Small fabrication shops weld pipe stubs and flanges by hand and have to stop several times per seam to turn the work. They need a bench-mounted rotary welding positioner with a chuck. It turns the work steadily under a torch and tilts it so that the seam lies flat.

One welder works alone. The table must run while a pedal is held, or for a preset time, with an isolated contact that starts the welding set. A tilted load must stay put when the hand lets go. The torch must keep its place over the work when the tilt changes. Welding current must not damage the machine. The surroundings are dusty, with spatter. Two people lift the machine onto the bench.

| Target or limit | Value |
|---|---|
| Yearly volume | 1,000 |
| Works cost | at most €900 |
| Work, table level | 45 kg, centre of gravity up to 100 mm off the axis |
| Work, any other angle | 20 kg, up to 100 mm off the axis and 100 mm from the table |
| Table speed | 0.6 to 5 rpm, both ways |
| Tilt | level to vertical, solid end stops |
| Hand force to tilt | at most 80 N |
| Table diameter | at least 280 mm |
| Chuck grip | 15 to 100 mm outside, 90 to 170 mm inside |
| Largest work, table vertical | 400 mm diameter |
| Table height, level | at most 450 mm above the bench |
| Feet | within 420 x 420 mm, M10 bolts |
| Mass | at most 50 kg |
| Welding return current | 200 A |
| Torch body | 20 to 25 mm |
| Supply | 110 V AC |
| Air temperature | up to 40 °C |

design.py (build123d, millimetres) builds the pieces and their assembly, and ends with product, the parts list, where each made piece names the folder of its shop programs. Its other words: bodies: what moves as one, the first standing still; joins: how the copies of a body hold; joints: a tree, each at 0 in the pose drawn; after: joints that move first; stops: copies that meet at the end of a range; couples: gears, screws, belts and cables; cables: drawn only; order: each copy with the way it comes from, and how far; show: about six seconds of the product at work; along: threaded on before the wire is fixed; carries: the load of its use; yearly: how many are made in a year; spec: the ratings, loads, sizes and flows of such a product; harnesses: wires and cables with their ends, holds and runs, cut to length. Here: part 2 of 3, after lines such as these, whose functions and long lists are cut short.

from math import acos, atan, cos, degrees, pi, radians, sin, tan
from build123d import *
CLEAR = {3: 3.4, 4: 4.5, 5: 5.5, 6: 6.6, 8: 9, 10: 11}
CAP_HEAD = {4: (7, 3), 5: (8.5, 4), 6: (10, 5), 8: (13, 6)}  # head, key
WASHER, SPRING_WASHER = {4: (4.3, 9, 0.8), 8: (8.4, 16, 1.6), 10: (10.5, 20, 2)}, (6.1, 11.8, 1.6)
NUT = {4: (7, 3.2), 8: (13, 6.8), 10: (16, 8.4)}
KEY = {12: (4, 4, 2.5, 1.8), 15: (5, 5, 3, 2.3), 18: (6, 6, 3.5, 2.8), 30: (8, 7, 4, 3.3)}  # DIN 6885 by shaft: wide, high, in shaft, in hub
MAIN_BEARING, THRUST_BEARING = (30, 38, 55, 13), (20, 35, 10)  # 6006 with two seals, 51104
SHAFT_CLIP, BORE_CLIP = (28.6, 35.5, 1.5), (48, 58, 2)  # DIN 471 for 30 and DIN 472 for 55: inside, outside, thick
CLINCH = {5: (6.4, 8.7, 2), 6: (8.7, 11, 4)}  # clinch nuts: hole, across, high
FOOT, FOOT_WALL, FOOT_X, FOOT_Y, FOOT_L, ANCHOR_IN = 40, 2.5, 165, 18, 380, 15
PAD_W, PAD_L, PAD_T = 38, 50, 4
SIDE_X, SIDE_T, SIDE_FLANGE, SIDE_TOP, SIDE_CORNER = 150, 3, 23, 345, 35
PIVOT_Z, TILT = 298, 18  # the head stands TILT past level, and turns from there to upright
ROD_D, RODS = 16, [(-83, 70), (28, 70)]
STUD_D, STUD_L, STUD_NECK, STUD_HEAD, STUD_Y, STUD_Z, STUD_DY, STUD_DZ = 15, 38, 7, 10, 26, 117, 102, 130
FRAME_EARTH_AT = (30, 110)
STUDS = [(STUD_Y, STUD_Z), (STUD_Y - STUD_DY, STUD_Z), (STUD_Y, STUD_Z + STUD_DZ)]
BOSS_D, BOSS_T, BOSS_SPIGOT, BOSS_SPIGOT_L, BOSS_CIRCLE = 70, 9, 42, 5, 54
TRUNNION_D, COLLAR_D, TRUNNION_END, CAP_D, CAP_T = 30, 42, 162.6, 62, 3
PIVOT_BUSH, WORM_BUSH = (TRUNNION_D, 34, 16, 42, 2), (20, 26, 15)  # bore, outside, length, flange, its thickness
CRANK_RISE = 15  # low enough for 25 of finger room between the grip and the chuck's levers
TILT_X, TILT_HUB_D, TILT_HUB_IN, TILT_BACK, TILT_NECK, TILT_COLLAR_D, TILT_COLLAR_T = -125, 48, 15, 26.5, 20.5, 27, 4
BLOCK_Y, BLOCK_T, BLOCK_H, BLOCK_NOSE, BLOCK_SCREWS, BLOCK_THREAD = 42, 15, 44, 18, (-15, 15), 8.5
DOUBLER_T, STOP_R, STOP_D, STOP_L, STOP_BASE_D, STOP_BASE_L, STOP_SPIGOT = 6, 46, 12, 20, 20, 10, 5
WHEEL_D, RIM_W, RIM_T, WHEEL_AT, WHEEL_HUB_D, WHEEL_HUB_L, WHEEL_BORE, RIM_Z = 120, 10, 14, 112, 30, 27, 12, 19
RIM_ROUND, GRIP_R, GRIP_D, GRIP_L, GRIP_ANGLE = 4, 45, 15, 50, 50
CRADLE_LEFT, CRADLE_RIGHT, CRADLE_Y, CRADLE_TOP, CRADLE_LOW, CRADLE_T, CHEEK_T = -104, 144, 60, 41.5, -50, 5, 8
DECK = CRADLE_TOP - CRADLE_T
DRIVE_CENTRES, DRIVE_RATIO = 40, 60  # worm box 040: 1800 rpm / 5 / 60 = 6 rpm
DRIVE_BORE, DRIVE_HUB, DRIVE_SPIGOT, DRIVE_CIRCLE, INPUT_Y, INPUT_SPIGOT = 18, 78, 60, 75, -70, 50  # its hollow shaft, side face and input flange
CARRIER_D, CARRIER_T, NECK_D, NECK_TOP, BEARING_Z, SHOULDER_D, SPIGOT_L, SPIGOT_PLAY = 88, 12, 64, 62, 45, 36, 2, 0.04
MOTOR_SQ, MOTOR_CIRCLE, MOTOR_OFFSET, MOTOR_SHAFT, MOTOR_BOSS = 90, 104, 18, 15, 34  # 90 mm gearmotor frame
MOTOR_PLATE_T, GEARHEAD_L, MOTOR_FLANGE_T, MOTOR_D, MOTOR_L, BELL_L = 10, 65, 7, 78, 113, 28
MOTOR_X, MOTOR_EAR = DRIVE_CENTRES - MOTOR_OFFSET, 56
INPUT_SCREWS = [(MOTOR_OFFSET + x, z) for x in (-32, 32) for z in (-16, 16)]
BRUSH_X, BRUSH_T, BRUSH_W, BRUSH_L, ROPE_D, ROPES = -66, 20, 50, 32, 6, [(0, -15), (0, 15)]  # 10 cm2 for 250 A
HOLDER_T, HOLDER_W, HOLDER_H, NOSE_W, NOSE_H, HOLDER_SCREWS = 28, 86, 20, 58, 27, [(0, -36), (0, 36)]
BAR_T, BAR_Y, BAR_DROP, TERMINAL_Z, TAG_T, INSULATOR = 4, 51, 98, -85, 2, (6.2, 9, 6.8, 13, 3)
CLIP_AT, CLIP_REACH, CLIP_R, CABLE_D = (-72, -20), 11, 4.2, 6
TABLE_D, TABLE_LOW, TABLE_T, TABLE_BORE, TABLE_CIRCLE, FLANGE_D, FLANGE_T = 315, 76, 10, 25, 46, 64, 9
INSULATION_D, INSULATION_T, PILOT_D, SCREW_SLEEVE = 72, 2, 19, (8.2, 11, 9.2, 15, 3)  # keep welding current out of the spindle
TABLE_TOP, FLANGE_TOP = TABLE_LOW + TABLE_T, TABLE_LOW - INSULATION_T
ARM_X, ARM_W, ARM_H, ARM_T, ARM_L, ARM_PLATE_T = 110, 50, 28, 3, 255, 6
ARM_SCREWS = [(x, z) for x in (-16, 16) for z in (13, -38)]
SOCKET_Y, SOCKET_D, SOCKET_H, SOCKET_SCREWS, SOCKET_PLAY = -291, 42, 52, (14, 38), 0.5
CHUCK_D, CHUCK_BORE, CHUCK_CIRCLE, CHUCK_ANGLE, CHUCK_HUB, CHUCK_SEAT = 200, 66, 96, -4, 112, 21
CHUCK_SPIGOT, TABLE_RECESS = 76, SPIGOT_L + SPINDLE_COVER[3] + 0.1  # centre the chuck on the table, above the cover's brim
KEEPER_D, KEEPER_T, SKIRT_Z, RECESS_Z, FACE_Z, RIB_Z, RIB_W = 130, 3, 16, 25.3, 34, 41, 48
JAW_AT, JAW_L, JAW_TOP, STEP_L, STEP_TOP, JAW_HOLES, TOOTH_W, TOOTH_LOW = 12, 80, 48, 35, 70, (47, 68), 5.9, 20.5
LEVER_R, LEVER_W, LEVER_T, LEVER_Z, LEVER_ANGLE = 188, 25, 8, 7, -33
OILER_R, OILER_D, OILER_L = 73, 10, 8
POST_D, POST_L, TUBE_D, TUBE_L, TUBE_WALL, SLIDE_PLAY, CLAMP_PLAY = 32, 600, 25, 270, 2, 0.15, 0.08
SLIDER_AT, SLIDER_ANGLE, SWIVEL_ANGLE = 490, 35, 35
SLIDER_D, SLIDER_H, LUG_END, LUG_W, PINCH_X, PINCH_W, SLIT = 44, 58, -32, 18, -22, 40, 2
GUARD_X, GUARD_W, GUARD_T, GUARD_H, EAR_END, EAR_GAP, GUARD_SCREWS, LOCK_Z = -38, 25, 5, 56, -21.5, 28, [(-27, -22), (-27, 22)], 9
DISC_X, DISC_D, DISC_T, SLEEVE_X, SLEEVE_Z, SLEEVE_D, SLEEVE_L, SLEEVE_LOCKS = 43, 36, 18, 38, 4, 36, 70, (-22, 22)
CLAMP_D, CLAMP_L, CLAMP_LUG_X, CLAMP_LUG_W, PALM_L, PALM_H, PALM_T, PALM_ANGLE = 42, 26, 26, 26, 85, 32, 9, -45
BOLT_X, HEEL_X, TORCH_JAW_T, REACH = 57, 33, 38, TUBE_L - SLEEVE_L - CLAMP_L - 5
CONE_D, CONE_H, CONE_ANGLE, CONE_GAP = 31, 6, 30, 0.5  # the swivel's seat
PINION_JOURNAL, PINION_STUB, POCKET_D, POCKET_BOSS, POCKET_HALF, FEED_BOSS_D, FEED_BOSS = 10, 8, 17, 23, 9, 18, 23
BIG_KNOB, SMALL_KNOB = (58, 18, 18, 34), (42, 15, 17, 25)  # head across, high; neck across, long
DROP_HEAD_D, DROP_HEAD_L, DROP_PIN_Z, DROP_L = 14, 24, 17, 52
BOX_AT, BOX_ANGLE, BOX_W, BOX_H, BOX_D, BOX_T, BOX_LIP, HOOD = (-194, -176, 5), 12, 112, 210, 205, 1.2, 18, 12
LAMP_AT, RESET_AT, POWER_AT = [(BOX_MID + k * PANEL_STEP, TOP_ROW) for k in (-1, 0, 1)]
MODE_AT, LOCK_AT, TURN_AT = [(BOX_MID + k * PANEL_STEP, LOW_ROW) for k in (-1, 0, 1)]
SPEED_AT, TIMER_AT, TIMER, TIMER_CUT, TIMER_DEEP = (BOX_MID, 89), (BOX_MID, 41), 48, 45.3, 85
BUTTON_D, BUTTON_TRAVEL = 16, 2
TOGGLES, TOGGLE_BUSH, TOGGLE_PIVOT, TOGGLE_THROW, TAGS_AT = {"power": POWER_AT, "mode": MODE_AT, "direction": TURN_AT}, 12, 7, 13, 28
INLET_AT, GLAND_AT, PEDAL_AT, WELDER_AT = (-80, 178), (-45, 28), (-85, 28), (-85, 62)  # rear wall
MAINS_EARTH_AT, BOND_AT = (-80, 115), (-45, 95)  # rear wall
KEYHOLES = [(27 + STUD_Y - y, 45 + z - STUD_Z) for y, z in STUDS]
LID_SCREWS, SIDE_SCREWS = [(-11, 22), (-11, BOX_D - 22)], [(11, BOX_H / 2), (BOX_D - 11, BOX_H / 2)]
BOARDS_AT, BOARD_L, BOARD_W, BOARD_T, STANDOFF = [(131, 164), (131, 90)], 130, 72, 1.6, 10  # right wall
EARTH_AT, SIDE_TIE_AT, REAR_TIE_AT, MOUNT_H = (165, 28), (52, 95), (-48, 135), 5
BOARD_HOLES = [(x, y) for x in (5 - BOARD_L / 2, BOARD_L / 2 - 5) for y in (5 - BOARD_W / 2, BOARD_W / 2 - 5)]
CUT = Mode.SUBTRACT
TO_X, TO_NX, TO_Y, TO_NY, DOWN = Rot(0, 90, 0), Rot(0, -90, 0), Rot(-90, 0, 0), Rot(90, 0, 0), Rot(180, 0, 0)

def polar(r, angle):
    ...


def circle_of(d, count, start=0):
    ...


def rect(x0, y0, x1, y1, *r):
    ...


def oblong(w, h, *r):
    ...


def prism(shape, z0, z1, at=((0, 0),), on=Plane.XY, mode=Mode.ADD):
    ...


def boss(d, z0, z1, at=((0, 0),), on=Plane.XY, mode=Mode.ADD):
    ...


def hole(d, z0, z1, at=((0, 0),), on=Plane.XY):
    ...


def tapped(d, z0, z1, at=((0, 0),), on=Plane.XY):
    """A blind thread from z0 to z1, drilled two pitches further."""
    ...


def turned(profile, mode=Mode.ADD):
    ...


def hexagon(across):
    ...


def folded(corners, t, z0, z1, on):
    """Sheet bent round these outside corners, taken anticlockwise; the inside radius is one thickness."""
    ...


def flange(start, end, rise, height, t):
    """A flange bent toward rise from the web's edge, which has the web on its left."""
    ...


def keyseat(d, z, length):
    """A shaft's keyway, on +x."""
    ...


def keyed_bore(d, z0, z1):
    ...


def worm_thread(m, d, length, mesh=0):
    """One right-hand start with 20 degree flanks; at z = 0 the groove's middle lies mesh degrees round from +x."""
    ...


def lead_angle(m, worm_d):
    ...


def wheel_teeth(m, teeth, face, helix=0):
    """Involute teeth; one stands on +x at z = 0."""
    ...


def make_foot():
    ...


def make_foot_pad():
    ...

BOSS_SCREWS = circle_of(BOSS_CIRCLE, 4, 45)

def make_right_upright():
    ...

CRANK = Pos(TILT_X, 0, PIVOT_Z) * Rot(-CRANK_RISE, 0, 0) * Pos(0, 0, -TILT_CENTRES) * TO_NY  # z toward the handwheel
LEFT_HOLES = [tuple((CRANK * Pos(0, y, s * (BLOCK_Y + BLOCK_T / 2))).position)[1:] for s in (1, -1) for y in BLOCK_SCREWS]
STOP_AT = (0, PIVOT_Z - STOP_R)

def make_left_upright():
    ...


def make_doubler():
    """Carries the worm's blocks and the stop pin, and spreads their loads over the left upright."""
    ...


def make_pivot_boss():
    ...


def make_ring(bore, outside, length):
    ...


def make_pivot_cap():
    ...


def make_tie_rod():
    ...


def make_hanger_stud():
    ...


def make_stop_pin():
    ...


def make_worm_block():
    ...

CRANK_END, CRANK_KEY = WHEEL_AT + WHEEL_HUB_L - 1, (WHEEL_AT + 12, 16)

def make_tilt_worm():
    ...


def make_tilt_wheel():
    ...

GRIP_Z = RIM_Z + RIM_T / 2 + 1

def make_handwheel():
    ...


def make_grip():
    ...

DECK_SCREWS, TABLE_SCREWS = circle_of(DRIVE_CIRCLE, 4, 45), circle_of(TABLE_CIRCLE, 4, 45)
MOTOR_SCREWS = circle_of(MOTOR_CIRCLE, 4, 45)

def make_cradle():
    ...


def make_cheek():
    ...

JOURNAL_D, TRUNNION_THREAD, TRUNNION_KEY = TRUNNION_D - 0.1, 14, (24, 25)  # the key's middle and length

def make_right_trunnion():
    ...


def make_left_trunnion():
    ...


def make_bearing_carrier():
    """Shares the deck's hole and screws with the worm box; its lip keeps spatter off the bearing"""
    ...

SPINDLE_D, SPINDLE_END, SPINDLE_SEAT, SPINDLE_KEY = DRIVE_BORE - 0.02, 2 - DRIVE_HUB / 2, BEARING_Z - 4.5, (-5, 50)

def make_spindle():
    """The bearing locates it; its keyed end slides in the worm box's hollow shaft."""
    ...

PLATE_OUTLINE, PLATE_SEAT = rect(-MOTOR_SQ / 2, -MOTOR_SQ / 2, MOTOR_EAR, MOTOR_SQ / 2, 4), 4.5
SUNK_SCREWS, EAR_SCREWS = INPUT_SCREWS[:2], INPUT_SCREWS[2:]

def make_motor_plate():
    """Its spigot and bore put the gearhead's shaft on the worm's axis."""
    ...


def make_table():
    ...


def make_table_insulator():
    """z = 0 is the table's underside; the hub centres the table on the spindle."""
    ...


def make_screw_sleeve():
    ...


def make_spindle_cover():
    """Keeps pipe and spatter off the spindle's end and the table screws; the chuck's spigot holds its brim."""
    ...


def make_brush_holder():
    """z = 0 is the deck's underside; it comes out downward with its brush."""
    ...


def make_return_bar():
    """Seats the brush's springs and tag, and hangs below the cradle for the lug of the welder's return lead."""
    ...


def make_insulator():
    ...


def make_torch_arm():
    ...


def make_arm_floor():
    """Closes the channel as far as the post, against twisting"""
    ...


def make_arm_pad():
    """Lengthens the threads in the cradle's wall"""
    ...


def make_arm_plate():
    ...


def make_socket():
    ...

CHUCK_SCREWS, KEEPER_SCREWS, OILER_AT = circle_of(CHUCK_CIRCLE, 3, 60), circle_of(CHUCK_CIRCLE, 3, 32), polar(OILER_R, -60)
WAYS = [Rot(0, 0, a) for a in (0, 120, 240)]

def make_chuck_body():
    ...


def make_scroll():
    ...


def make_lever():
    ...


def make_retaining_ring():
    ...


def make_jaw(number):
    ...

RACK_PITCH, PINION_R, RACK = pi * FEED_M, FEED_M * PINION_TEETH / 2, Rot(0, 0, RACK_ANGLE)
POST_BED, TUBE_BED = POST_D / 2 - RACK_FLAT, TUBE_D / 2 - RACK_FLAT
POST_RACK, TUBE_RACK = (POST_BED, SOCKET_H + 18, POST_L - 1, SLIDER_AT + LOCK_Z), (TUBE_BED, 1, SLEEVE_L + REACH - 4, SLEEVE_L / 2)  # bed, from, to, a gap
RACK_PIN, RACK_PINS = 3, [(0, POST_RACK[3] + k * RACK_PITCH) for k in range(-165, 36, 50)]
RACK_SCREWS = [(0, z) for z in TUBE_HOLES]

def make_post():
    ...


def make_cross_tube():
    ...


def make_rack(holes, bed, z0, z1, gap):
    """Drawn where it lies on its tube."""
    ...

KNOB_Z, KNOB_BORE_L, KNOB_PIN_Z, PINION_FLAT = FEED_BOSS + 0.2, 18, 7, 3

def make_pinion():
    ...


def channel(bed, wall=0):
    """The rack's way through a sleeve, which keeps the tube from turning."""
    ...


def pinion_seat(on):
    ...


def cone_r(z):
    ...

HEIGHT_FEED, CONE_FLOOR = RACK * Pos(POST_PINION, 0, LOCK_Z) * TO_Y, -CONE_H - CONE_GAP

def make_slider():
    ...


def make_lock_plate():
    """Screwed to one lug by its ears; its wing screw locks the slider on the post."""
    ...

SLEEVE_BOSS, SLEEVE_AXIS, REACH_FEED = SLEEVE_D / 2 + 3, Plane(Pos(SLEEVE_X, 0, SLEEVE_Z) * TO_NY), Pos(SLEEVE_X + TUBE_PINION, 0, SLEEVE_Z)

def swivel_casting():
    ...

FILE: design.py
def make_swivel():
    with BuildPart() as swivel:
        add(swivel_casting())
        hole(TUBE_D + SLIDE_PLAY, -SLEEVE_L, SLEEVE_L, on=SLEEVE_AXIS)
        prism(channel(TUBE_BED), -SLEEVE_L, SLEEVE_L, on=SLEEVE_AXIS, mode=CUT)
        pinion_seat(Plane(REACH_FEED))
        turned([(cone_r(-CONE_H), -CONE_H), (DISC_D / 2, -CONE_H), (cone_r(CONE_GAP), CONE_GAP)], CUT)
        hole(10, -CONE_H, DISC_T)
        hole(5, SLEEVE_Z - SLEEVE_BOSS, SLEEVE_Z, [(SLEEVE_X, y) for y in SLEEVE_LOCKS])
    return swivel.part


PALM = Rot(0, 0, PALM_ANGLE)


def torch_clamp_casting():
    """z runs along the cross tube, and the slit lies on +x."""
    with BuildPart() as clamp:
        boss(CLAMP_D, -CLAMP_L / 2, CLAMP_L / 2)
        fillet(clamp.edges().filter_by(GeomType.CIRCLE), 2)
        boss(TUBE_D + 8, 0, CLAMP_L / 2 + 3)
        fillet(clamp.edges(Select.NEW), 1.5)
        boss(CLAMP_L - 2, 0, 42, on=Plane(PALM * Plane.YZ.location))
        fillet(clamp.edges(Select.NEW), 0.8)
        prism(rect(32, -PALM_H / 2, PALM_L, PALM_H / 2, 2), -PALM_T / 2, PALM_T / 2, [PALM])
        fillet(clamp.edges(Select.NEW), 1.5)
        prism([(0, -7), (CLAMP_LUG_X + 7, -7, 6), (CLAMP_LUG_X + 7, 7, 6), (0, 7)], -CLAMP_LUG_W / 2, CLAMP_LUG_W / 2, on=Plane.XZ)
        prism(rect(HEEL_X - 4, -PALM_H / 2, PALM_L, PALM_H / 2), -CLAMP_L, -PALM_T / 2, [PALM], mode=CUT)  # seat of the jaw's heel
        hole(CLEAR[10], -PALM_T, PALM_T, [polar(BOLT_X, PALM_ANGLE)])
    return clamp.part


def make_torch_clamp():
    with BuildPart() as clamp:
        add(torch_clamp_casting())
        hole(TUBE_D + CLAMP_PLAY, -CLAMP_L, CLAMP_L)
        prism(rect(0, -SLIT / 2, CLAMP_D, SLIT / 2), -CLAMP_L, CLAMP_L, mode=CUT)
        hole(CLEAR[5], 0, -CLAMP_LUG_W, [(CLAMP_LUG_X, 0)], Plane.XZ)
        tapped(5, 0, CLAMP_LUG_W / 2 + 1, [(CLAMP_LUG_X, 0)], Plane.XZ)
    return clamp.part


FINGER_GAP, BOLT_SLOT = rect(74, -6, 130, 6, 3), rect(BOLT_X - 9.5, -CLEAR[10] / 2, BOLT_X + 9.5, CLEAR[10] / 2, 5)


def make_torch_jaw():
    """Rocks on its heel and under the bolt's washer."""
    back, crown = TORCH_JAW_T - 3, 12
    with BuildPart() as jaw:
        prism([(HEEL_X, 0, 2), (HEEL_X + 6, 0, 2), (HEEL_X + 6, 11, 2), (63, 11), (80, 28, 3), (97, 11), (102, 16), (90, back, 6), (45, back, 6), (HEEL_X, 18, 6)],
              -PALM_H / 2, PALM_H / 2, on=Plane.XZ)
        boss(2 * crown, -PALM_H / 2, PALM_H / 2, [(BOLT_X, TORCH_JAW_T - crown)], Plane.XZ)
        for opening in (FINGER_GAP, BOLT_SLOT):
            prism(opening, 0, TORCH_JAW_T, mode=CUT)
    return jaw.part


def knob_casting(d, high, neck_d, neck):
    with BuildPart() as knob:
        boss(d, neck, neck + high)
        fillet(knob.edges().sort_by(Axis.Z)[-1], 3)
        hole(d / 4, neck, neck + high, circle_of(1.17 * d, 8, 22.5))
        hole(d - 13, neck, neck + high - 5)
        boss(neck_d, 0, neck + high - 1)
        fillet(knob.edges(Select.NEW), 1.5)
    return knob.part


def make_knob(*size):
    with BuildPart() as knob:
        add(knob_casting(*size))
        hole(PINION_STUB, 0, KNOB_BORE_L)
        hole(4, 0, size[2], [(0, KNOB_PIN_Z)], Plane.XZ)  # a set screw bears on the pinion's flat
    return knob.part


DROP_BOLT_L, DROP_THREAD, DROP_FORK, DROP_FORK_Z, DROP_PIN = 34, 24, 5, 10, 3
DROP_D, DROP_BALL, DROP_TONGUE, DROP_FLATS = 10, 16, DROP_FORK - 0.2, (-4, 10)


def make_swivel_bolt():
    with BuildPart() as bolt:
        boss(DROP_HEAD_D, 0, DROP_HEAD_L)
        boss(10, -DROP_BOLT_L, 0)
        chamfer([bolt.edges().sort_by(Axis.Z)[k] for k in (0, -1)], 1)
        prism(rect(-DROP_HEAD_D, -DROP_FORK / 2, DROP_HEAD_D, DROP_FORK / 2), DROP_FORK_Z, DROP_HEAD_L, mode=CUT)
        hole(DROP_PIN, -DROP_HEAD_D, DROP_HEAD_D, [(0, DROP_PIN_Z)], Plane.XZ)
    return bolt.part


def make_drop_lever():
    with BuildPart() as lever:
        boss(DROP_D, DROP_FLATS[0], DROP_L)
        with Locations((0, 0, DROP_L)):
            Sphere(DROP_BALL / 2)
        for s in (-1, 1):
            prism(rect(-6, s * DROP_TONGUE / 2, 6, s * 6), *DROP_FLATS, mode=CUT)
        hole(DROP_PIN + 0.2, -5, 5, on=Plane.XZ)
    return lever.part


# Control box
BOARD_POSTS = [(deep - x, high + y) for deep, high in BOARDS_AT for x, y in BOARD_HOLES]


def make_box_body():
    left, low, high = BOX_T - BOX_W, BOX_T, BOX_H - BOX_T
    with BuildPart() as box:
        folded([(left, BOX_LIP), (left, 0), (0, 0), (0, BOX_D), (left, BOX_D), (left, BOX_D - BOX_LIP)], BOX_T, low + BOX_T, high - BOX_T, Plane.XY)
        for z, ends in ((high - 2 * BOX_T, (8, BOX_D - 8)), (low + 2 * BOX_T, (BOX_D - 8, 8))):
            prism(rect(6, z, BOX_D - 6, z + (9 if z > BOX_H / 2 else -9)), -BOX_T, 0, on=Plane.YZ, mode=CUT)
            prism(rect(-1, -2, 1, 2), -BOX_T, 0, [(7, z), (BOX_D - 7, z)], Plane.YZ, CUT)  # bend reliefs
            flange((0, ends[0], z), (0, ends[1], z), (-1, 0, 0), BOX_LIP, BOX_T)
        for d, places in ((BUTTON_D + 0.3, [LAMP_AT, RESET_AT, LOCK_AT]), (TOGGLE_BUSH + 0.3, TOGGLES.values()), (8.3, [SPEED_AT])):
            hole(d, -BOX_T, 0, places, Plane.XZ)
        prism(oblong(TIMER_CUT, TIMER_CUT), -BOX_T, 0, [TIMER_AT], Plane.XZ, CUT)  # IEC 61554, 48 x 48
        prism(rect(-13.75, -16, 13.75, 16, 1), -BOX_D, BOX_T - BOX_D, [INLET_AT], Plane.XZ, CUT)  # C14 inlet
        hole(16.3, -BOX_D, BOX_T - BOX_D, [GLAND_AT, PEDAL_AT, WELDER_AT], Plane.XZ)
        hole(STUD_HEAD + 1.5, -BOX_T, 0, [(y, z - 12) for y, z in KEYHOLES], Plane.YZ)
        prism(rect(-3.75, -12, 3.75, 3.75, 3.5), -BOX_T, 0, KEYHOLES, Plane.YZ, CUT)
        hole(4.2, -BOX_T, 0, BOARD_POSTS, Plane.YZ)
        hole(4, -BOX_T, 0, [EARTH_AT], Plane.YZ)
        hole(4, -BOX_D, BOX_T - BOX_D, [MAINS_EARTH_AT, BOND_AT], Plane.XZ)
        hole(CLINCH[5][0], 0, BOX_H, LID_SCREWS)
        hole(CLINCH[5][0], left, left + BOX_T, SIDE_SCREWS, Plane.YZ)
    return box.part


COVER_EARTH_AT = (115, 70)


def make_box_cover():
    with BuildPart() as cover:
        folded([(0, BOX_H), (-BOX_W, BOX_H), (-BOX_W, 0), (0, 0)], BOX_T, -BOX_D, HOOD, Plane.XZ)
        prism([(-HOOD, 0), (-2, 0), (-2, 2 * BOX_T), (-HOOD, BOX_H - 2 * BOX_T)], -BOX_W, 0, on=Plane.YZ, mode=CUT)
        hole(CLEAR[5], 0, BOX_H, LID_SCREWS)
        hole(CLEAR[5], -BOX_W, BOX_T - BOX_W, SIDE_SCREWS, Plane.YZ)
        hole(4, -BOX_W, BOX_T - BOX_W, [COVER_EARTH_AT], Plane.YZ)
    return cover.part


def make_board():
    with BuildPart() as board:
        prism(rect(-BOARD_L / 2, -BOARD_W / 2, BOARD_L / 2, BOARD_W / 2), 0, BOARD_T)
        hole(3.2, 0, BOARD_T, BOARD_HOLES)
    return board.part


# Bought: fasteners and machine elements
def make_cap_screw(d, length):
    with BuildPart() as screw:
        boss(CAP_HEAD[d][0], 0, d)
        chamfer(screw.edges().sort_by(Axis.Z)[-1], d / 10)
        boss(d, -length, 0)
        prism(hexagon(CAP_HEAD[d][1]), d / 2, d, mode=CUT)
    return screw.part


def make_sunk_screw(d, length):
    with BuildPart() as screw:
        turned([(0, -length), (d / 2, -length), (d / 2, -0.62 * d), (1.12 * d, 0), (0, 0)])
        prism(hexagon(0.625 * d), -0.4 * d, 0, mode=CUT)
    return screw.part


def make_pan_screw(d, length):
    head, high = {3: (5.6, 2.4), 4: (8, 3.1), 5: (9.5, 3.7)}[d]
    with BuildPart() as screw:
        turned([(0, -length), (d / 2, -length), (d / 2, 0), (head / 2, 0), (head / 2, high, 0.6 * high), (0, high)])
        prism(rect(-d / 2, -d / 10, d / 2, d / 10), high / 3, high, [Rot(0, 0, 0), Rot(0, 0, 90)], mode=CUT)
    return screw.part


def make_button_screw(d, length):
    with BuildPart() as screw:
        turned([(0, -length), (d / 2, -length), (d / 2, 0), (0.95 * d, 0), (0.95 * d, 0.55 * d, 0.45 * d), (0, 0.55 * d)])
        prism(hexagon(0.6 * d), 0.2 * d, d, mode=CUT)
    return screw.part


def make_set_screw(d, length):
    with BuildPart() as screw:
        boss(d, -length, 0)
        chamfer(screw.edges().sort_by(Axis.Z)[0], d / 8)
        prism(hexagon(d / 2), -d / 3, 0, mode=CUT)
    return screw.part


def make_wing_screw(length):
    with BuildPart() as screw:
        turned([(0, -length), (2.5, -length), (2.5, 0), (5.5, 0), (4.5, 6.5), (0, 6.5)])
        for s in (-1, 1):
            prism([(s * 3, 1), (s * 14, 6, 3), (s * 11, 15, 3), (s * 2, 6)], -1.2, 1.2, on=Plane.XZ)
    return screw.part


def make_hex_bolt(d, length):
    with BuildPart() as bolt:
        prism(hexagon(NUT[d][0]), 0, 0.64 * d)
        boss(d, -length, 0)
    return bolt.part


def make_grip_screw():
    with BuildPart() as screw:
        turned([(0, -11), (3, -11), (3, 0), (4, 0), (4, GRIP_L), (6.5, GRIP_L), (6.5, GRIP_L + 5.5, 1), (0, GRIP_L + 5.5)])
        prism(hexagon(4), GRIP_L + 2.5, GRIP_L + 5.5, mode=CUT)
    return screw.part


def make_nut(d, across=None, high=None):
    with BuildPart() as nut:
        prism(hexagon(across or NUT[d][0]), 0, high or NUT[d][1])
        hole(d, 0, d)
    return nut.part


def make_earth_nut():
    with BuildPart() as nut:
        add(make_nut(4))
        turned([(2, NUT[4][1]), (3.3, NUT[4][1]), (3.3, 5, 0.5), (2, 5)])
    return nut.part


def make_clinch_nut(d):
    shank, across, high = CLINCH[d]
    return make_bush(d, shank, high + 0.9, across, high)


def make_pin(d, z0, z1):
    with BuildPart() as pin:
        boss(d, z0, z1)
    return pin.part


def make_key(d, length):
    """Drawn where it lies in its shaft."""
    wide, high, deep, _ = KEY[d]
    with BuildPart() as key:
        with BuildSketch(Plane.YZ.offset(d / 2 - deep)):
            SlotOverall(length, wide, rotation=90)
        extrude(amount=high)
    return key.part


def make_bush(bore, outside, length, flange_d, flange_t):
    with BuildPart() as bush:
        boss(flange_d, 0, flange_t)
        boss(outside, flange_t - length, 0)
        hole(bore, -length, length)
    return bush.part


def make_inner_ring(bore, shoulder, outside, wide):
    return make_ring(bore, shoulder, wide)


def make_outer_ring(bore, shoulder, outside, wide):
    return make_ring(shoulder + 0.5, outside, wide)


def make_split_ring(inside, outside, t):
    with BuildPart() as ring:
        add(make_ring(inside, outside, t))
        prism(rect(0, -inside / 12, outside, inside / 12), 0, t, mode=CUT)
    return ring.part


THRUST_WASHER = 3.2


def make_thrust_washer():
    return make_ring(*THRUST_BEARING[:2], THRUST_WASHER)


def make_thrust_race():
    """The housing washer with the ball cage"""
    bore, outside, high = THRUST_BEARING
    with BuildPart() as race:
        boss(outside, 0, THRUST_WASHER)
        boss(outside - 2, 0, high - THRUST_WASHER - 0.05)
        hole(bore + 1, 0, high)
    return race.part


def make_oiler():
    with BuildPart() as oiler:
        boss(OILER_D, -OILER_L, 0)
        chamfer(oiler.edges().sort_by(Axis.Z)[-1], 0.5)
        hole(4, -1, 0)
        with Locations((0, 0, -1.8)):
            Sphere(1.8)
    return oiler.part


BRUSH_ROOM = TABLE_LOW - DECK + HOLDER_H - BRUSH_L


def make_brush():
    with BuildPart() as brush:
        prism(oblong(BRUSH_T, BRUSH_W), 0, BRUSH_L)
        chamfer(brush.edges().filter_by(Axis.Z), 3)
    return brush.part


def make_brush_lead():
    with BuildPart() as lead:
        prism(oblong(BRUSH_T, 40, 3), -BAR_T - TAG_T, -BAR_T)
        hole(CLEAR[6], -BAR_T - TAG_T, -BAR_T)
        boss(ROPE_D, -BAR_T, BRUSH_ROOM, ROPES)
    return lead.part


def make_brush_spring():
    wire = 1.1
    rise = BRUSH_ROOM - wire - 0.1
    with BuildPart() as spring:
        with BuildLine():
            coil = Helix(rise / 8, rise, 6.5, center=(0, 0, 0.05 + wire / 2))
        with BuildSketch(Plane(origin=coil @ 0, z_dir=coil % 0)):
            Circle(wire / 2)
        sweep(is_frenet=True)
    return spring.part


# Bought: the sealed worm box, about its output axis
HUB_D, INPUT_D, INPUT_NECK, DRIVE_M, DRIVE_FACE = 30, 25, 25, 1, 12
DRIVE_WORM_D = 2 * DRIVE_CENTRES - DRIVE_M * DRIVE_RATIO


def make_worm_box():
    half, top, foot, face, worm = 50, 71.5, 6.5, -INPUT_Y, [(DRIVE_CENTRES, 0)]
    with BuildPart() as case:
        prism(rect(-half, -half, top, half), -24, 24)
        prism(rect(0, -half, foot, half), 1 - DECK, DECK - 1, [(-half, 0), (top - foot, 0)])
        prism(rect(-half, -1.5, top, 1.5), 3 - DECK, DECK - 3, [(0, y) for y in range(-48, 49, 24)])  # ribs
        hole(foot, -half, top, [(y, z) for y in (-35, 35) for z in (-30, 30)], Plane.YZ)
        boss(CARRIER_D, -DECK, DECK)
        boss(DRIVE_SPIGOT, -DRIVE_HUB / 2, DRIVE_HUB / 2)
        boss(44, half, face, worm, Plane.XZ)
        prism(oblong(60, 3), half, face, [(DRIVE_CENTRES, z) for z in (-22.5, -7.5, 7.5, 22.5)], Plane.XZ)
        prism(oblong(76, 64, 5), face - 10, face, worm, Plane.XZ)
        hole(INPUT_SPIGOT, face - 3, face, worm, Plane.XZ)
        hole(INPUT_D + 0.1, -INPUT_NECK - 0.1, face, worm, Plane.XZ)
        hole(DRIVE_M * (DRIVE_RATIO + 4), -DRIVE_FACE / 2 - 0.1, DRIVE_FACE / 2 + 0.1)
        hole(5, face - 10, face, [(MOTOR_X + x, z) for x, z in INPUT_SCREWS], Plane.XZ)
        hole(HUB_D + 0.1, -DRIVE_HUB, DRIVE_HUB)
        for s in (-1, 1):
            hole(6, s * DECK, s * (DECK - 10), DECK_SCREWS)
    return case.part


def make_worm_box_hub():
    with BuildPart() as hub:
        wheel_teeth(DRIVE_M, DRIVE_RATIO, DRIVE_FACE, lead_angle(DRIVE_M, DRIVE_WORM_D))
        boss(HUB_D, -DRIVE_HUB / 2, DRIVE_HUB / 2)
        keyed_bore(DRIVE_BORE, -DRIVE_HUB / 2, DRIVE_HUB / 2)
    return hub.part


def make_worm_box_input():
    """z points to the motor, whose keyed 15 mm shaft goes into the socket."""
    with BuildPart() as worm:
        boss(DRIVE_WORM_D + 2 * DRIVE_M, -10, 10)
        worm_thread(DRIVE_M, DRIVE_WORM_D, 20)
        boss(DRIVE_WORM_D - 3 * DRIVE_M, -INPUT_NECK, INPUT_NECK)
        boss(INPUT_D, INPUT_NECK, -INPUT_Y - 3)
        keyed_bore(MOTOR_SHAFT, -INPUT_Y - 33, -INPUT_Y)
    return worm.part


# Bought: the gearmotor, z from the gearhead's face toward the brush end
CAN_Z = GEARHEAD_L + MOTOR_FLANGE_T
BELL_Z = CAN_Z + MOTOR_L
MOTOR_KEY, TIE_SCREWS = (-25, 20), circle_of(68, 2)


def motor_square(z0, z1):
    prism(rect(-MOTOR_SQ / 2, -MOTOR_SQ / 2, MOTOR_SQ / 2, MOTOR_SQ / 2, 6), z0, z1)
    hole(6.5, z0, z1, MOTOR_SCREWS)


def make_gearhead():
    with BuildPart() as case:
        motor_square(0, GEARHEAD_L)
        boss(MOTOR_BOSS, -7, 0, [(MOTOR_OFFSET, 0)])
        hole(MOTOR_SHAFT + 0.1, -7, 10, [(MOTOR_OFFSET, 0)])
        hole(24, 10, 20, [(MOTOR_OFFSET, 0)])
    return case.part


def make_motor_flange():
    with BuildPart() as plate:
        motor_square(GEARHEAD_L, CAN_Z)
    return plate.part


def make_motor_bell():
    end = BELL_Z + BELL_L
    with BuildPart() as bell:
        turned([(0, BELL_Z), (MOTOR_D / 2, BELL_Z), (MOTOR_D / 2, end, 2), (15, end), (15, end + 4, 1.5), (0, end + 4)])
        prism(rect(28, -7, MOTOR_D, 7, 5), end - 7, end, [Rot(0, 0, 0), Rot(0, 0, 180)], mode=CUT)
        hole(4, end - 6, end, circle_of(52, 2, 90))
        hole(5.2, BELL_Z, end, TIE_SCREWS)
        for s in (-1, 1):
            hole(19, s * (MOTOR_D / 2 - 5), s * MOTOR_D, [(0, BELL_Z + BELL_L / 2)], Plane.XZ)
    return bell.part


def make_brush_cap():
    with BuildPart() as cap:
        boss(19, 0, 6)
        turned(rect(6, 5, 6.6, 6), CUT)
        prism(rect(-4.5, -0.7, 4.5, 0.7), 4.5, 6, mode=CUT)
    return cap.part


def make_motor_shaft():
    with BuildPart() as shaft:
        boss(MOTOR_SHAFT - 0.02, -38, 19.9)
        boss(22, 10.1, 19.9)
        keyseat(MOTOR_SHAFT, *MOTOR_KEY)
    return shaft.part


# Bought: panel parts, z = 0 on the panel's outer face
TOGGLE_TAGS, BUTTON_TAGS, INLET_TAGS = [(x, y) for x in (-5.5, 5.5) for y in (-10, 0, 10)], [(-4, 0), (4, 0)], [(-7, 3), (7, 3), (0, 9)]
POT_TAGS, POT_DEEP, TIMER_TAGS = [(x, -9) for x in (-5, 0, 5)], 20, [(x, 12) for x in (-12, -4, 4, 12)]
PEDAL_PINS, WELDER_PINS, SOCKET_DEEP = circle_of(7.6, 2), circle_of(7.6, 3), 13.5  # neither plug fits the other's socket


def make_toggle():
    with BuildPart() as switch:
        prism(oblong(20, 30, 1), 8 - TAGS_AT, -BOX_T)
        prism(oblong(6.3, 0.8), -TAGS_AT, 8 - TAGS_AT, TOGGLE_TAGS)
        boss(TOGGLE_BUSH, -BOX_T, 10)
        hole(8.1, TOGGLE_PIVOT - 4.1, 10)
    return switch.part


def make_toggle_nut():
    with BuildPart() as nut:
        boss(18, 0, 1)
        prism(hexagon(14), 1, 4)
        hole(TOGGLE_BUSH, 0, 4)
    return nut.part


def make_toggle_lever():
    with BuildPart() as lever:
        Sphere(4)
        turned([(0, 0), (1.7, 0), (2.7, 17), (0, 17)])
        with Locations((0, 0, 17)):
            Sphere(2.8)
    return lever.part


def make_bezel():
    """The body of a 16 mm button or lamp."""
    with BuildPart() as body:
        turned([(0, 6 - TAGS_AT), (BUTTON_D / 2, 6 - TAGS_AT), (BUTTON_D / 2, 0), (10, 0), (8.8, 5), (7.3, 5), (7.3, 1), (0, 1)])
        prism(oblong(0.8, 4.8), -TAGS_AT, 6 - TAGS_AT, BUTTON_TAGS)
    return body.part


def make_button(travel=0):
    with BuildPart() as button:
        turned([(0, 1 + travel), (7.2, 1 + travel), (7.2, 9, 1.2), (0, 9.3)])
    return button.part


def make_potentiometer():
    with BuildPart() as pot:
        boss(24, -14, -BOX_T)
        boss(8, -BOX_T, 7)
        hole(6.1, -8, 7)
        prism(rect(-1.2, -0.3, 1.2, 0.3), -POT_DEEP, -14, POT_TAGS)
    return pot.part


def make_speed_knob():
    with BuildPart() as knob:
        boss(27, 3, 18)
        fillet(knob.edges().sort_by(Axis.Z)[-1], 1.2)
        hole(10, 3, 18, circle_of(34, 7, -90))
        turned([(0, 1), (15.5, 1), (15.5, 3), (11.5, 5.5), (0, 5.5)])
        prism(rect(-0.4, 9, 0.4, 14), 17.6, 18, mode=CUT)  # pointer
        hole(14, 1, 7.5)
        hole(6, 7.5, 15)
        hole(17, 17, 18)
    return knob.part


TIMER_BODY, TIMER_FACE = TIMER_CUT - 0.6, 6


def make_timer():
    with BuildPart() as timer:
        prism(oblong(TIMER, TIMER, 1.5), 0, TIMER_FACE)
        prism(oblong(TIMER_BODY, TIMER_BODY, 1), 8 - TIMER_DEEP, 0)
        prism(oblong(0.8, 4.8), -TIMER_DEEP, 8 - TIMER_DEEP, TIMER_TAGS)  # the four used tags of its socket
    return timer.part


def make_timer_clip():
    with BuildPart() as clip:
        prism(oblong(TIMER_BODY + 6, TIMER_BODY + 6, 3), -12, -BOX_T)
        prism(oblong(TIMER_BODY, TIMER_BODY, 1), -12, 0, mode=CUT)
    return clip.part


def make_timer_display():
    digits = [(x, 11.5) for x in (-10.5, -3.5, 3.5, 10.5)]
    with BuildPart() as display:
        prism(rect(-16, 5, 16, 18, 1), 0, 0.6)
        prism(oblong(5, 9, 0.5), 0.6, 1, digits)
        for y in (-3.5, 0.5):
            prism(rect(-1.5, y, 1.5, y + 3), 0.6, 1, digits, mode=CUT)
    return display.part


def make_timer_switches():
    columns = [(x, -8.5) for x in range(-12, 13, 6)]
    with BuildPart() as switches:
        prism(rect(-18, -18, 18, 1, 0.5), 0, 2)
        prism(oblong(4, 6), 1, 2, columns, mode=CUT)
        for y in (-7.5, 5):
            prism(rect(-1.5, y, 1.5, y + 2.5), 2, 3.5, columns)
    return switches.part


def make_timer_cover():
    with BuildPart() as cover:
        prism(oblong(TIMER + 6, TIMER + 6, 4), 0, 13)
        fillet(cover.edges().group_by(Axis.Z)[-1], 1.2)
        prism(oblong(TIMER, TIMER, 1.5), 0, 11, mode=CUT)
    return cover.part


def make_inlet():
    with BuildPart() as inlet:
        prism(rect(-15.5, -18, 15.5, 18, 2), 0, 3)
        prism(rect(-13.55, -15.8, 13.55, 15.8, 2), 8 - TAGS_AT, 0)
        prism([(-12.3, -3.3), (12.3, -3.3), (12.3, 8.3), (7.3, 13.3), (-7.3, 13.3), (-12.3, 8.3)], -13.5, 3, mode=CUT)
        prism(rect(-1, -2, 1, 2), -13.5, 1.5, INLET_TAGS)
        prism(rect(-0.4, -2.4, 0.4, 2.4), -TAGS_AT, 8 - TAGS_AT, INLET_TAGS)
        prism(rect(-12, -14, 12, -6), 3, 3.5)  # fuse drawer
        for s in (-1, 1):
            prism([(s * 13, -BOX_T - 0.1), (s * 14.5, -BOX_T - 0.1), (s * 13, -9)], -4, 4, on=Plane.XZ)
    return inlet.part


def make_round_socket(pins):
    with BuildPart() as socket:
        boss(16, -9, 10)
        boss(19, -4, -BOX_T)
        hole(13.2, 0, 10)
        boss(2, -SOCKET_DEEP, 7, pins)
    return socket.part


def make_gland():
    with BuildPart() as gland:
        turned([(0, -8), (8, -8), (8, 5.5), (10.5, 5.5), (10.5, 25, 4), (0, 25)])
        prism(hexagon(19), 0, 3.5)
        hole(CABLE_D, -8, 25)
    return gland.part


def make_cable_clip():
    with BuildPart() as clip:
        boss(2 * CLIP_R, -5, 5, [(CLIP_REACH, CLIP_R)], Plane.XZ)
        prism(rect(-5, -5, CLIP_REACH, 5), 0, 2.4)
        hole(CABLE_D, -5, 5, [(CLIP_REACH, CLIP_R)], Plane.XZ)
        hole(4.3, 0, 2.4)
    return clip.part


def make_tie_mount():
    with BuildPart() as mount:
        prism(rect(-9.5, -9.5, 9.5, 9.5, 2), 0, 2)
        prism(rect(-5, -5, 5, 5, 1), 2, MOUNT_H)
        prism(rect(-6, -2, 6, 2), 2, MOUNT_H - 1.3, [Rot(0, 0, 0), Rot(0, 0, 90)], mode=CUT)
    return mount.part


# Places
HEAD = Pos(0, 0, PIVOT_Z) * Rot(TILT, 0, 0)
SIDES = [Pos(0, 0, PIVOT_Z) * TO_X, Pos(0, 0, PIVOT_Z) * TO_NX * Rot(0, 0, 180)]  # z outward along the pivot, x down
HANDWHEEL = CRANK * Rot(0, 0, GRIP_ANGLE)
BLOCKS = [CRANK * end * Pos(0, 0, BLOCK_Y) for end in (DOWN, Pos())]
TILT_WHEEL = Pos(TILT_X, 0, PIVOT_Z) * TO_X * Rot(0, 0, -CRANK_RISE)
LEFT_TRUNNION = SIDES[1] * Pos(0, 0, -CRADLE_LEFT) * Rot(0, 0, CRANK_RISE)
WORM = HEAD * Pos(DRIVE_CENTRES, 0, 0) * TO_NY * Rot(0, 0, 180)
MOTOR = HEAD * Pos(MOTOR_X, INPUT_Y - MOTOR_PLATE_T, 0) * TO_NY
BRUSH = HEAD * Pos(BRUSH_X, 0, DECK - HOLDER_H)
TERMINAL, BRUSH_TAG = BRUSH * Pos(0, BAR_Y - BAR_T, TERMINAL_Z) * TO_NY, BRUSH * Pos(0, 0, -BAR_T - TAG_T) * DOWN
ARM = HEAD * Pos(ARM_X, -CRADLE_Y, 0) * TO_NY
CLIP = HEAD * Pos(CLIP_AT[0], -CRADLE_Y, CLIP_AT[1]) * TO_NY
CHUCK = HEAD * Pos(0, 0, TABLE_TOP) * Rot(0, 0, CHUCK_ANGLE)
SOCKET = HEAD * Pos(ARM_X, SOCKET_Y, 0)
POST = SOCKET * Rot(0, 0, SLIDER_ANGLE) * RACK
SLIDER = SOCKET * Pos(0, 0, SLIDER_AT) * Rot(0, 0, SLIDER_ANGLE)
PINCH = SLIDER * Pos(PINCH_X, -PINCH_W / 2) * TO_NY
SWIVEL = SLIDER * Pos(DISC_X, 0, 0) * Rot(0, 0, SWIVEL_ANGLE)
DROP = SLIDER * Pos(DISC_X, 0, -DISC_T - WASHER[10][2]) * DOWN
SLEEVE = SWIVEL * Pos(SLEEVE_X, 0, SLEEVE_Z)
TUBE = SLEEVE * Pos(0, SLEEVE_L / 2, 0) * TO_NY
CLAMP = TUBE * Pos(0, 0, SLEEVE_L + REACH + CLAMP_L / 2) * Rot(0, 0, -PALM_ANGLE)
FEEDS = [SLIDER * HEIGHT_FEED, SWIVEL * REACH_FEED]
COLLAR_SCREW = CLAMP * Pos(CLAMP_LUG_X, CLAMP_LUG_W / 2) * TO_Y
TORCH_BOLT = CLAMP * PALM * DOWN * Pos(BOLT_X, 0, PALM_T / 2 + TORCH_JAW_T)
BOX = Pos(*BOX_AT) * Rot(0, 0, BOX_ANGLE)
WALL = Plane((0, 0, 0), x_dir=(0, -1, 0), z_dir=(-1, 0, 0)).location
BOARDS = [BOX * Pos(-STANDOFF, *at) * WALL for at in BOARDS_AT]
TIES = [BOX * Pos(-BOX_T, *SIDE_TIE_AT) * WALL, BOX * Pos(REAR_TIE_AT[0], BOX_D - BOX_T, REAR_TIE_AT[1]) * TO_NY]
COVER_FIXINGS = [*[BOX * Pos(x, y, BOX_H) for x, y in LID_SCREWS], *[BOX * Pos(x, y, 0) * DOWN for x, y in LID_SCREWS],
                 *[BOX * Pos(-BOX_W, y, z) * TO_NX for y, z in SIDE_SCREWS]]
OUTSIDE = SIDE_X + SIDE_T
EARTHS = [BOX * Pos(-BOX_T, *EARTH_AT) * TO_NX, BOX * Pos(BOX_T - BOX_W, *COVER_EARTH_AT) * TO_X,
          BOX * Pos(BOND_AT[0], BOX_D, BOND_AT[1]) * TO_Y, Pos(-SIDE_X, *FRAME_EARTH_AT) * TO_X,
          BOX * Pos(MAINS_EARTH_AT[0], BOX_D - BOX_T, MAINS_EARTH_AT[1]) * TO_NY]  # the faces under the ring tags, kept free of paint
FRAME_M8 = [Pos(s * OUTSIDE, y, z) * way for s, way in ((1, TO_X), (-1, TO_NX)) for y, z in RODS]
HEAD_M8 = [*[side * Pos(0, 0, TRUNNION_END + CAP_T) for side in SIDES], *[ARM * Pos(x, z, ARM_PLATE_T) for x, z in ARM_SCREWS]]
HANGERS = [Pos(OUTSIDE, y, z) * TO_X for y, z in STUDS]
MOTOR_M6 = [MOTOR * Pos(x, y, CAN_Z) for x, y in MOTOR_SCREWS]
ON_WASHER, INSIDE, THROWN = Pos(0, 0, WASHER[8][2]), Pos(0, 0, -BOX_T) * DOWN, Pos(0, 0, TOGGLE_PIVOT) * Rot(TOGGLE_THROW, 0, 0)


def front(at):
    return BOX * Pos(at[0], 0, at[1]) * TO_NY


def rear(at):
    return BOX * Pos(at[0], BOX_D, at[1]) * Rot(0, 0, 180) * TO_NY


def up(z):
    return Pos(0, 0, z)


def each(piece, places):
    return [place * piece for place in places]


def holes_of(frame, points, z, way=Rot(0, 0, 0)):
    return [frame * Pos(x, y, z) * way for x, y in points]


if __name__ == "__main__":
    assembly = Compound(children=[
        *each(make_foot(), [Pos(x, FOOT_Y, PAD_T + FOOT / 2) for x in (FOOT_X, -FOOT_X)]),  # Foot
        *each(make_foot_pad(), [Pos(x, FOOT_Y) * Rot(0, 0, a) * Pos(0, ANCHOR_IN - FOOT_L / 2) for x in (FOOT_X, -FOOT_X) for a in (0, 180)]),  # Foot pad
        Pos(SIDE_X, 0) * make_right_upright(),  # Right upright
        Pos(-SIDE_X, 0) * make_left_upright(),  # Left upright
        *each(make_pivot_boss(), [side * up(OUTSIDE) for side in SIDES]),  # Pivot boss
        *each(make_bush(*PIVOT_BUSH), [side * up(OUTSIDE - BOSS_SPIGOT_L) * DOWN for side in SIDES]),  # Pivot bush
        *each(make_button_screw(5, 10), [p for side in SIDES for p in holes_of(side, BOSS_SCREWS, SIDE_X, DOWN)]),  # Boss screw
        *each(make_pivot_cap(), [side * up(TRUNNION_END) for side in SIDES]),  # Pivot cap
        *each(make_tie_rod(), [Pos(0, y, z) * TO_X for y, z in RODS]),  # Tie rod
        *each(make_hanger_stud(), HANGERS),  # Hanger stud
        Pos(-SIDE_X, 0) * make_doubler(),  # Doubler
        Pos(DOUBLER_T - SIDE_X, *STOP_AT) * TO_X * make_stop_pin(),  # Stop pin
        *each(make_ring(*WASHER[8]), [*FRAME_M8, *HEAD_M8, TERMINAL]),  # Washer M8
        *each(make_cap_screw(8, 20), [p * ON_WASHER for p in FRAME_M8]),  # Rod screw
        *each(make_cap_screw(8, 16), [p * ON_WASHER for p in HEAD_M8[:2]]),  # Screw M8

        *each(make_cap_screw(8, 20), [p * ON_WASHER for p in HEAD_M8[2:]]),  # Arm screw
        *each(make_split_ring(*SPRING_WASHER), [*MOTOR_M6, BRUSH_TAG]),  # Washer M6
        *each(make_cap_screw(6, 12), [*[p * up(-SIDE_T) * DOWN for p in HANGERS], BRUSH_TAG * ON_WASHER]),  # Screw M6
        *each(make_cap_screw(6, 16), [Pos(-OUTSIDE, y, z) * TO_NX for y, z in LEFT_HOLES]),  # Block screw
        *each(make_worm_block(), BLOCKS),  # Worm block
        *each(make_ring(*WORM_BUSH), BLOCKS),  # Worm bush
        *each(make_thrust_race(), [p * DOWN for p in BLOCKS]),  # Thrust bearing race
        *each(make_thrust_washer(), [p * up(-THRUST_BEARING[2]) for p in BLOCKS]),  # Thrust bearing washer
        HANDWHEEL * make_tilt_worm(),  # Tilt worm
        TILT_WHEEL * make_tilt_wheel(),  # Tilt wheel
        HANDWHEEL * up(CRANK_KEY[0]) * make_key(WHEEL_BORE, CRANK_KEY[1]),  # Handwheel key
        HANDWHEEL * up(WHEEL_AT) * make_handwheel(),  # Handwheel
        HANDWHEEL * up(WHEEL_AT + WHEEL_HUB_L) * make_ring(5.3, 20, 1.5),  # Handwheel washer
        HANDWHEEL * up(WHEEL_AT + WHEEL_HUB_L + 1.5) * make_cap_screw(5, 12),  # Handwheel screw
        HANDWHEEL * Pos(GRIP_R, 0, WHEEL_AT + GRIP_Z + 0.2) * make_grip(),  # Grip
        HANDWHEEL * Pos(GRIP_R, 0, WHEEL_AT + GRIP_Z) * make_grip_screw(),  # Grip screw
        HEAD * make_cradle(),  # Cradle
        *each(make_cheek(), [HEAD * Plane.YZ.offset(x).location for x in (CRADLE_RIGHT - CHEEK_T, CRADLE_LEFT)]),  # Cheek
        SIDES[0] * up(CRADLE_RIGHT) * make_right_trunnion(),  # Right trunnion
        LEFT_TRUNNION * make_left_trunnion(),  # Left trunnion
        LEFT_TRUNNION * up(TRUNNION_KEY[0]) * make_key(TRUNNION_D, TRUNNION_KEY[1]),  # Wheel key
        HEAD * make_worm_box(),  # Worm box
        HEAD * make_worm_box_hub(),  # Worm box hub
        WORM * make_worm_box_input(),  # Worm box input
        HEAD * make_bearing_carrier(),  # Bearing carrier
        *each(make_cap_screw(6, 25), holes_of(HEAD, DECK_SCREWS, CRADLE_TOP + CARRIER_T)),  # Deck screw
        HEAD * make_spindle(),  # Spindle
        HEAD * up(SPINDLE_KEY[0]) * make_key(DRIVE_BORE, SPINDLE_KEY[1]),  # Spindle key
        HEAD * up(BEARING_Z) * make_inner_ring(*MAIN_BEARING),  # Main bearing inner
        HEAD * up(BEARING_Z) * make_outer_ring(*MAIN_BEARING),  # Main bearing outer
        HEAD * up(BEARING_Z) * DOWN * make_split_ring(*SHAFT_CLIP),  # Shaft circlip
        HEAD * up(BEARING_Z) * DOWN * make_split_ring(*BORE_CLIP),  # Bore circlip
        MOTOR * up(-MOTOR_PLATE_T) * make_motor_plate(),  # Motor plate
        *each(make_cap_screw(5, 20), [*holes_of(MOTOR, SUNK_SCREWS, PLATE_SEAT - MOTOR_PLATE_T), *holes_of(MOTOR, EAR_SCREWS, 0)]),  # Plate screw
        MOTOR * make_gearhead(),  # Gearhead
        MOTOR * make_motor_flange(),  # Motor flange
        MOTOR * make_pin(MOTOR_D, CAN_Z, BELL_Z),  # Motor
        MOTOR * make_motor_bell(),  # Motor bell
        *each(make_brush_cap(), [MOTOR * up(BELL_Z + BELL_L / 2) * way * up(MOTOR_D / 2 - 5) for way in (TO_Y, TO_NY)]),  # Motor brush cap
        *each(make_pan_screw(5, BELL_L - 7), holes_of(MOTOR, TIE_SCREWS, BELL_Z + BELL_L - 7)),  # Motor tie screw
        MOTOR * Pos(MOTOR_OFFSET, 0) * Rot(0, 0, 180) * make_motor_shaft(),  # Motor shaft
        MOTOR * Pos(MOTOR_OFFSET, 0, MOTOR_KEY[0]) * Rot(0, 0, 180) * make_key(MOTOR_SHAFT, MOTOR_KEY[1]),  # Motor key
        *each(make_cap_screw(6, 80), [p * ON_WASHER for p in MOTOR_M6]),  # Motor screw
        HEAD * up(TABLE_LOW) * make_table_insulator(),  # Table insulator
        HEAD * up(TABLE_LOW) * make_table(),  # Table
        *each(make_screw_sleeve(), holes_of(HEAD, TABLE_SCREWS, TABLE_TOP - TABLE_RECESS)),  # Screw sleeve
        *each(make_cap_screw(8, 20), holes_of(HEAD, TABLE_SCREWS, TABLE_TOP - TABLE_RECESS + SCREW_SLEEVE[4])),  # Table screw
        HEAD * up(TABLE_TOP - TABLE_RECESS) * make_spindle_cover(),  # Spindle cover
        BRUSH * up(HOLDER_H) * make_brush_holder(),  # Brush holder
        BRUSH * make_return_bar(),  # Return bar
        BRUSH * make_clinch_nut(6),  # Tag nut
        *each(make_insulator(), holes_of(BRUSH, HOLDER_SCREWS, -BAR_T, DOWN)),  # Insulator
        *each(make_cap_screw(6, 35), holes_of(BRUSH, HOLDER_SCREWS, -BAR_T - INSULATOR[4], DOWN)),  # Holder screw
        BRUSH * make_brush_lead(),  # Brush lead
        *each(make_brush_spring(), holes_of(BRUSH, ROPES, 0)),  # Brush spring
        BRUSH * up(BRUSH_ROOM) * make_brush(),  # Return brush
        TERMINAL * up(-BAR_T) * DOWN * make_hex_bolt(8, 20),  # Terminal bolt
        *each(make_nut(8), [TERMINAL * ON_WASHER, PINCH]),  # Nut M8
        ARM * up(-CRADLE_T - CHEEK_T) * make_arm_pad(),  # Arm pad
        ARM * make_arm_plate(),  # Arm plate
        HEAD * Pos(ARM_X, -CRADLE_Y - ARM_PLATE_T) * make_torch_arm(),  # Torch arm
        HEAD * Pos(ARM_X, -CRADLE_Y - ARM_PLATE_T, 4 - ARM_H) * make_arm_floor(),  # Arm floor
        SOCKET * make_socket(),  # Post socket
        *each(make_set_screw(8, 6), [SOCKET * Pos(0, -POST_D / 2 - 6, z) * TO_NY for z in SOCKET_SCREWS]),  # Post screw
        CHUCK * make_chuck_body(),  # Chuck body
        CHUCK * make_scroll(),  # Scroll
        *each(make_lever(), [CHUCK * up(LEVER_Z) * Rot(0, 0, LEVER_ANGLE + a) for a in (0, 180)]),  # Chuck lever
        CHUCK * make_retaining_ring(),  # Retaining ring
        *each(make_sunk_screw(4, 10), holes_of(CHUCK, KEEPER_SCREWS, 0, DOWN)),  # Ring screw
        *each(make_cap_screw(8, 30), holes_of(CHUCK, CHUCK_SCREWS, CHUCK_SEAT)),  # Chuck screw
        CHUCK * Pos(*OILER_AT, FACE_Z + 1) * make_oiler(),  # Oiler
        CHUCK * WAYS[0] * Pos(JAW_AT, 0) * make_jaw(0),  # Jaw A
        CHUCK * WAYS[1] * Pos(JAW_AT, 0) * make_jaw(1),  # Jaw B
        CHUCK * WAYS[2] * Pos(JAW_AT, 0) * make_jaw(2),  # Jaw C
        POST * make_post(),  # Post
        POST * make_rack(RACK_PINS, *POST_RACK),  # Post rack
        *each(make_ring(1.8, RACK_PIN, 6), holes_of(POST * Plane.YZ.location, RACK_PINS, POST_BED - 2)),  # Rack pin
        SLIDER * make_slider(),  # Slider
        SLIDER * make_lock_plate(),  # Lock plate
        *each(make_pan_screw(3, 10), holes_of(SLIDER * TO_NY, GUARD_SCREWS, LUG_W / 2 + GUARD_T)),  # Lock plate screw
        PINCH * up(10) * make_pin(8, -50, 0),  # Pinch stud
        *each(make_pinion(), FEEDS),  # Pinion
        FEEDS[0] * up(KNOB_Z) * make_knob(*BIG_KNOB),  # Height knob
        SWIVEL * make_swivel(),  # Swivel
        *each(make_ring(*WASHER[10]), [DROP * DOWN, TORCH_BOLT]),  # Washer M10
        DROP * make_swivel_bolt(),  # Swivel bolt
        DROP * up(DROP_PIN_Z) * make_drop_lever(),  # Drop lever
        DROP * Pos(0, DROP_HEAD_D / 2, DROP_PIN_Z) * TO_NY * make_ring(1.8, DROP_PIN, DROP_HEAD_D),  # Lever pin
        FEEDS[1] * up(KNOB_Z) * make_knob(*SMALL_KNOB),  # Reach knob
        *each(make_set_screw(4, 5), [p * Pos(0, -PINION_FLAT - 5, KNOB_Z + KNOB_PIN_Z) * TO_NY for p in FEEDS]),  # Knob screw
        *each(make_wing_screw(25), [p * Rot(0, 0, 90) for p in (SLIDER * Pos(-POST_D / 2 - 25, 0, LOCK_Z) * TO_NX, COLLAR_SCREW)]),  # Long wing screw
        *each(make_wing_screw(16), [SLEEVE * Pos(0, y, -TUBE_D / 2 - 16) * DOWN for y in SLEEVE_LOCKS]),  # Wing screw
        TUBE * make_cross_tube(),  # Cross tube
        TUBE * make_rack(RACK_SCREWS, *TUBE_RACK),  # Cross rack
        *each(make_pan_screw(3, 6), holes_of(TUBE * Plane.YZ.location, RACK_SCREWS, TUBE_D / 2 - TUBE_WALL - 0.38, DOWN)),  # Rack screw
        CLAMP * make_torch_clamp(),  # Torch clamp
        CLAMP * PALM * DOWN * up(PALM_T / 2) * make_torch_jaw(),  # Torch jaw
        TORCH_BOLT * up(WASHER[10][2]) * make_hex_bolt(10, 80),  # Torch bolt
        CLAMP * PALM * Pos(BOLT_X, 0, PALM_T / 2) * make_nut(10),  # Torch nut
        BOX * make_box_body(),  # Box body
        BOX * make_box_cover(),  # Box cover
        *each(make_pin(16, -BOX_AT[2], 0), [BOX * Pos(x, y) for x in (-28, 18 - BOX_W) for y in (18, BOX_D - 18)]),  # Rubber foot
        *each(make_clinch_nut(5), [p * up(-2 * BOX_T) * DOWN for p in COVER_FIXINGS]),  # Clinch nut
        *each(make_pan_screw(5, 6), COVER_FIXINGS),  # Box screw
        *each(make_ring(3, 4.2, STANDOFF), [p for board in BOARDS for p in holes_of(board, BOARD_HOLES, -STANDOFF)]),  # Standoff
        BOARDS[0] * make_board(),  # Drive board
        BOARDS[1] * make_board(),  # Relay board
        *each(make_tie_mount(), TIES),  # Tie mount
        *each(make_pan_screw(3, 6), [p for board in BOARDS for p in holes_of(board, BOARD_HOLES, BOARD_T)]),  # Board screw
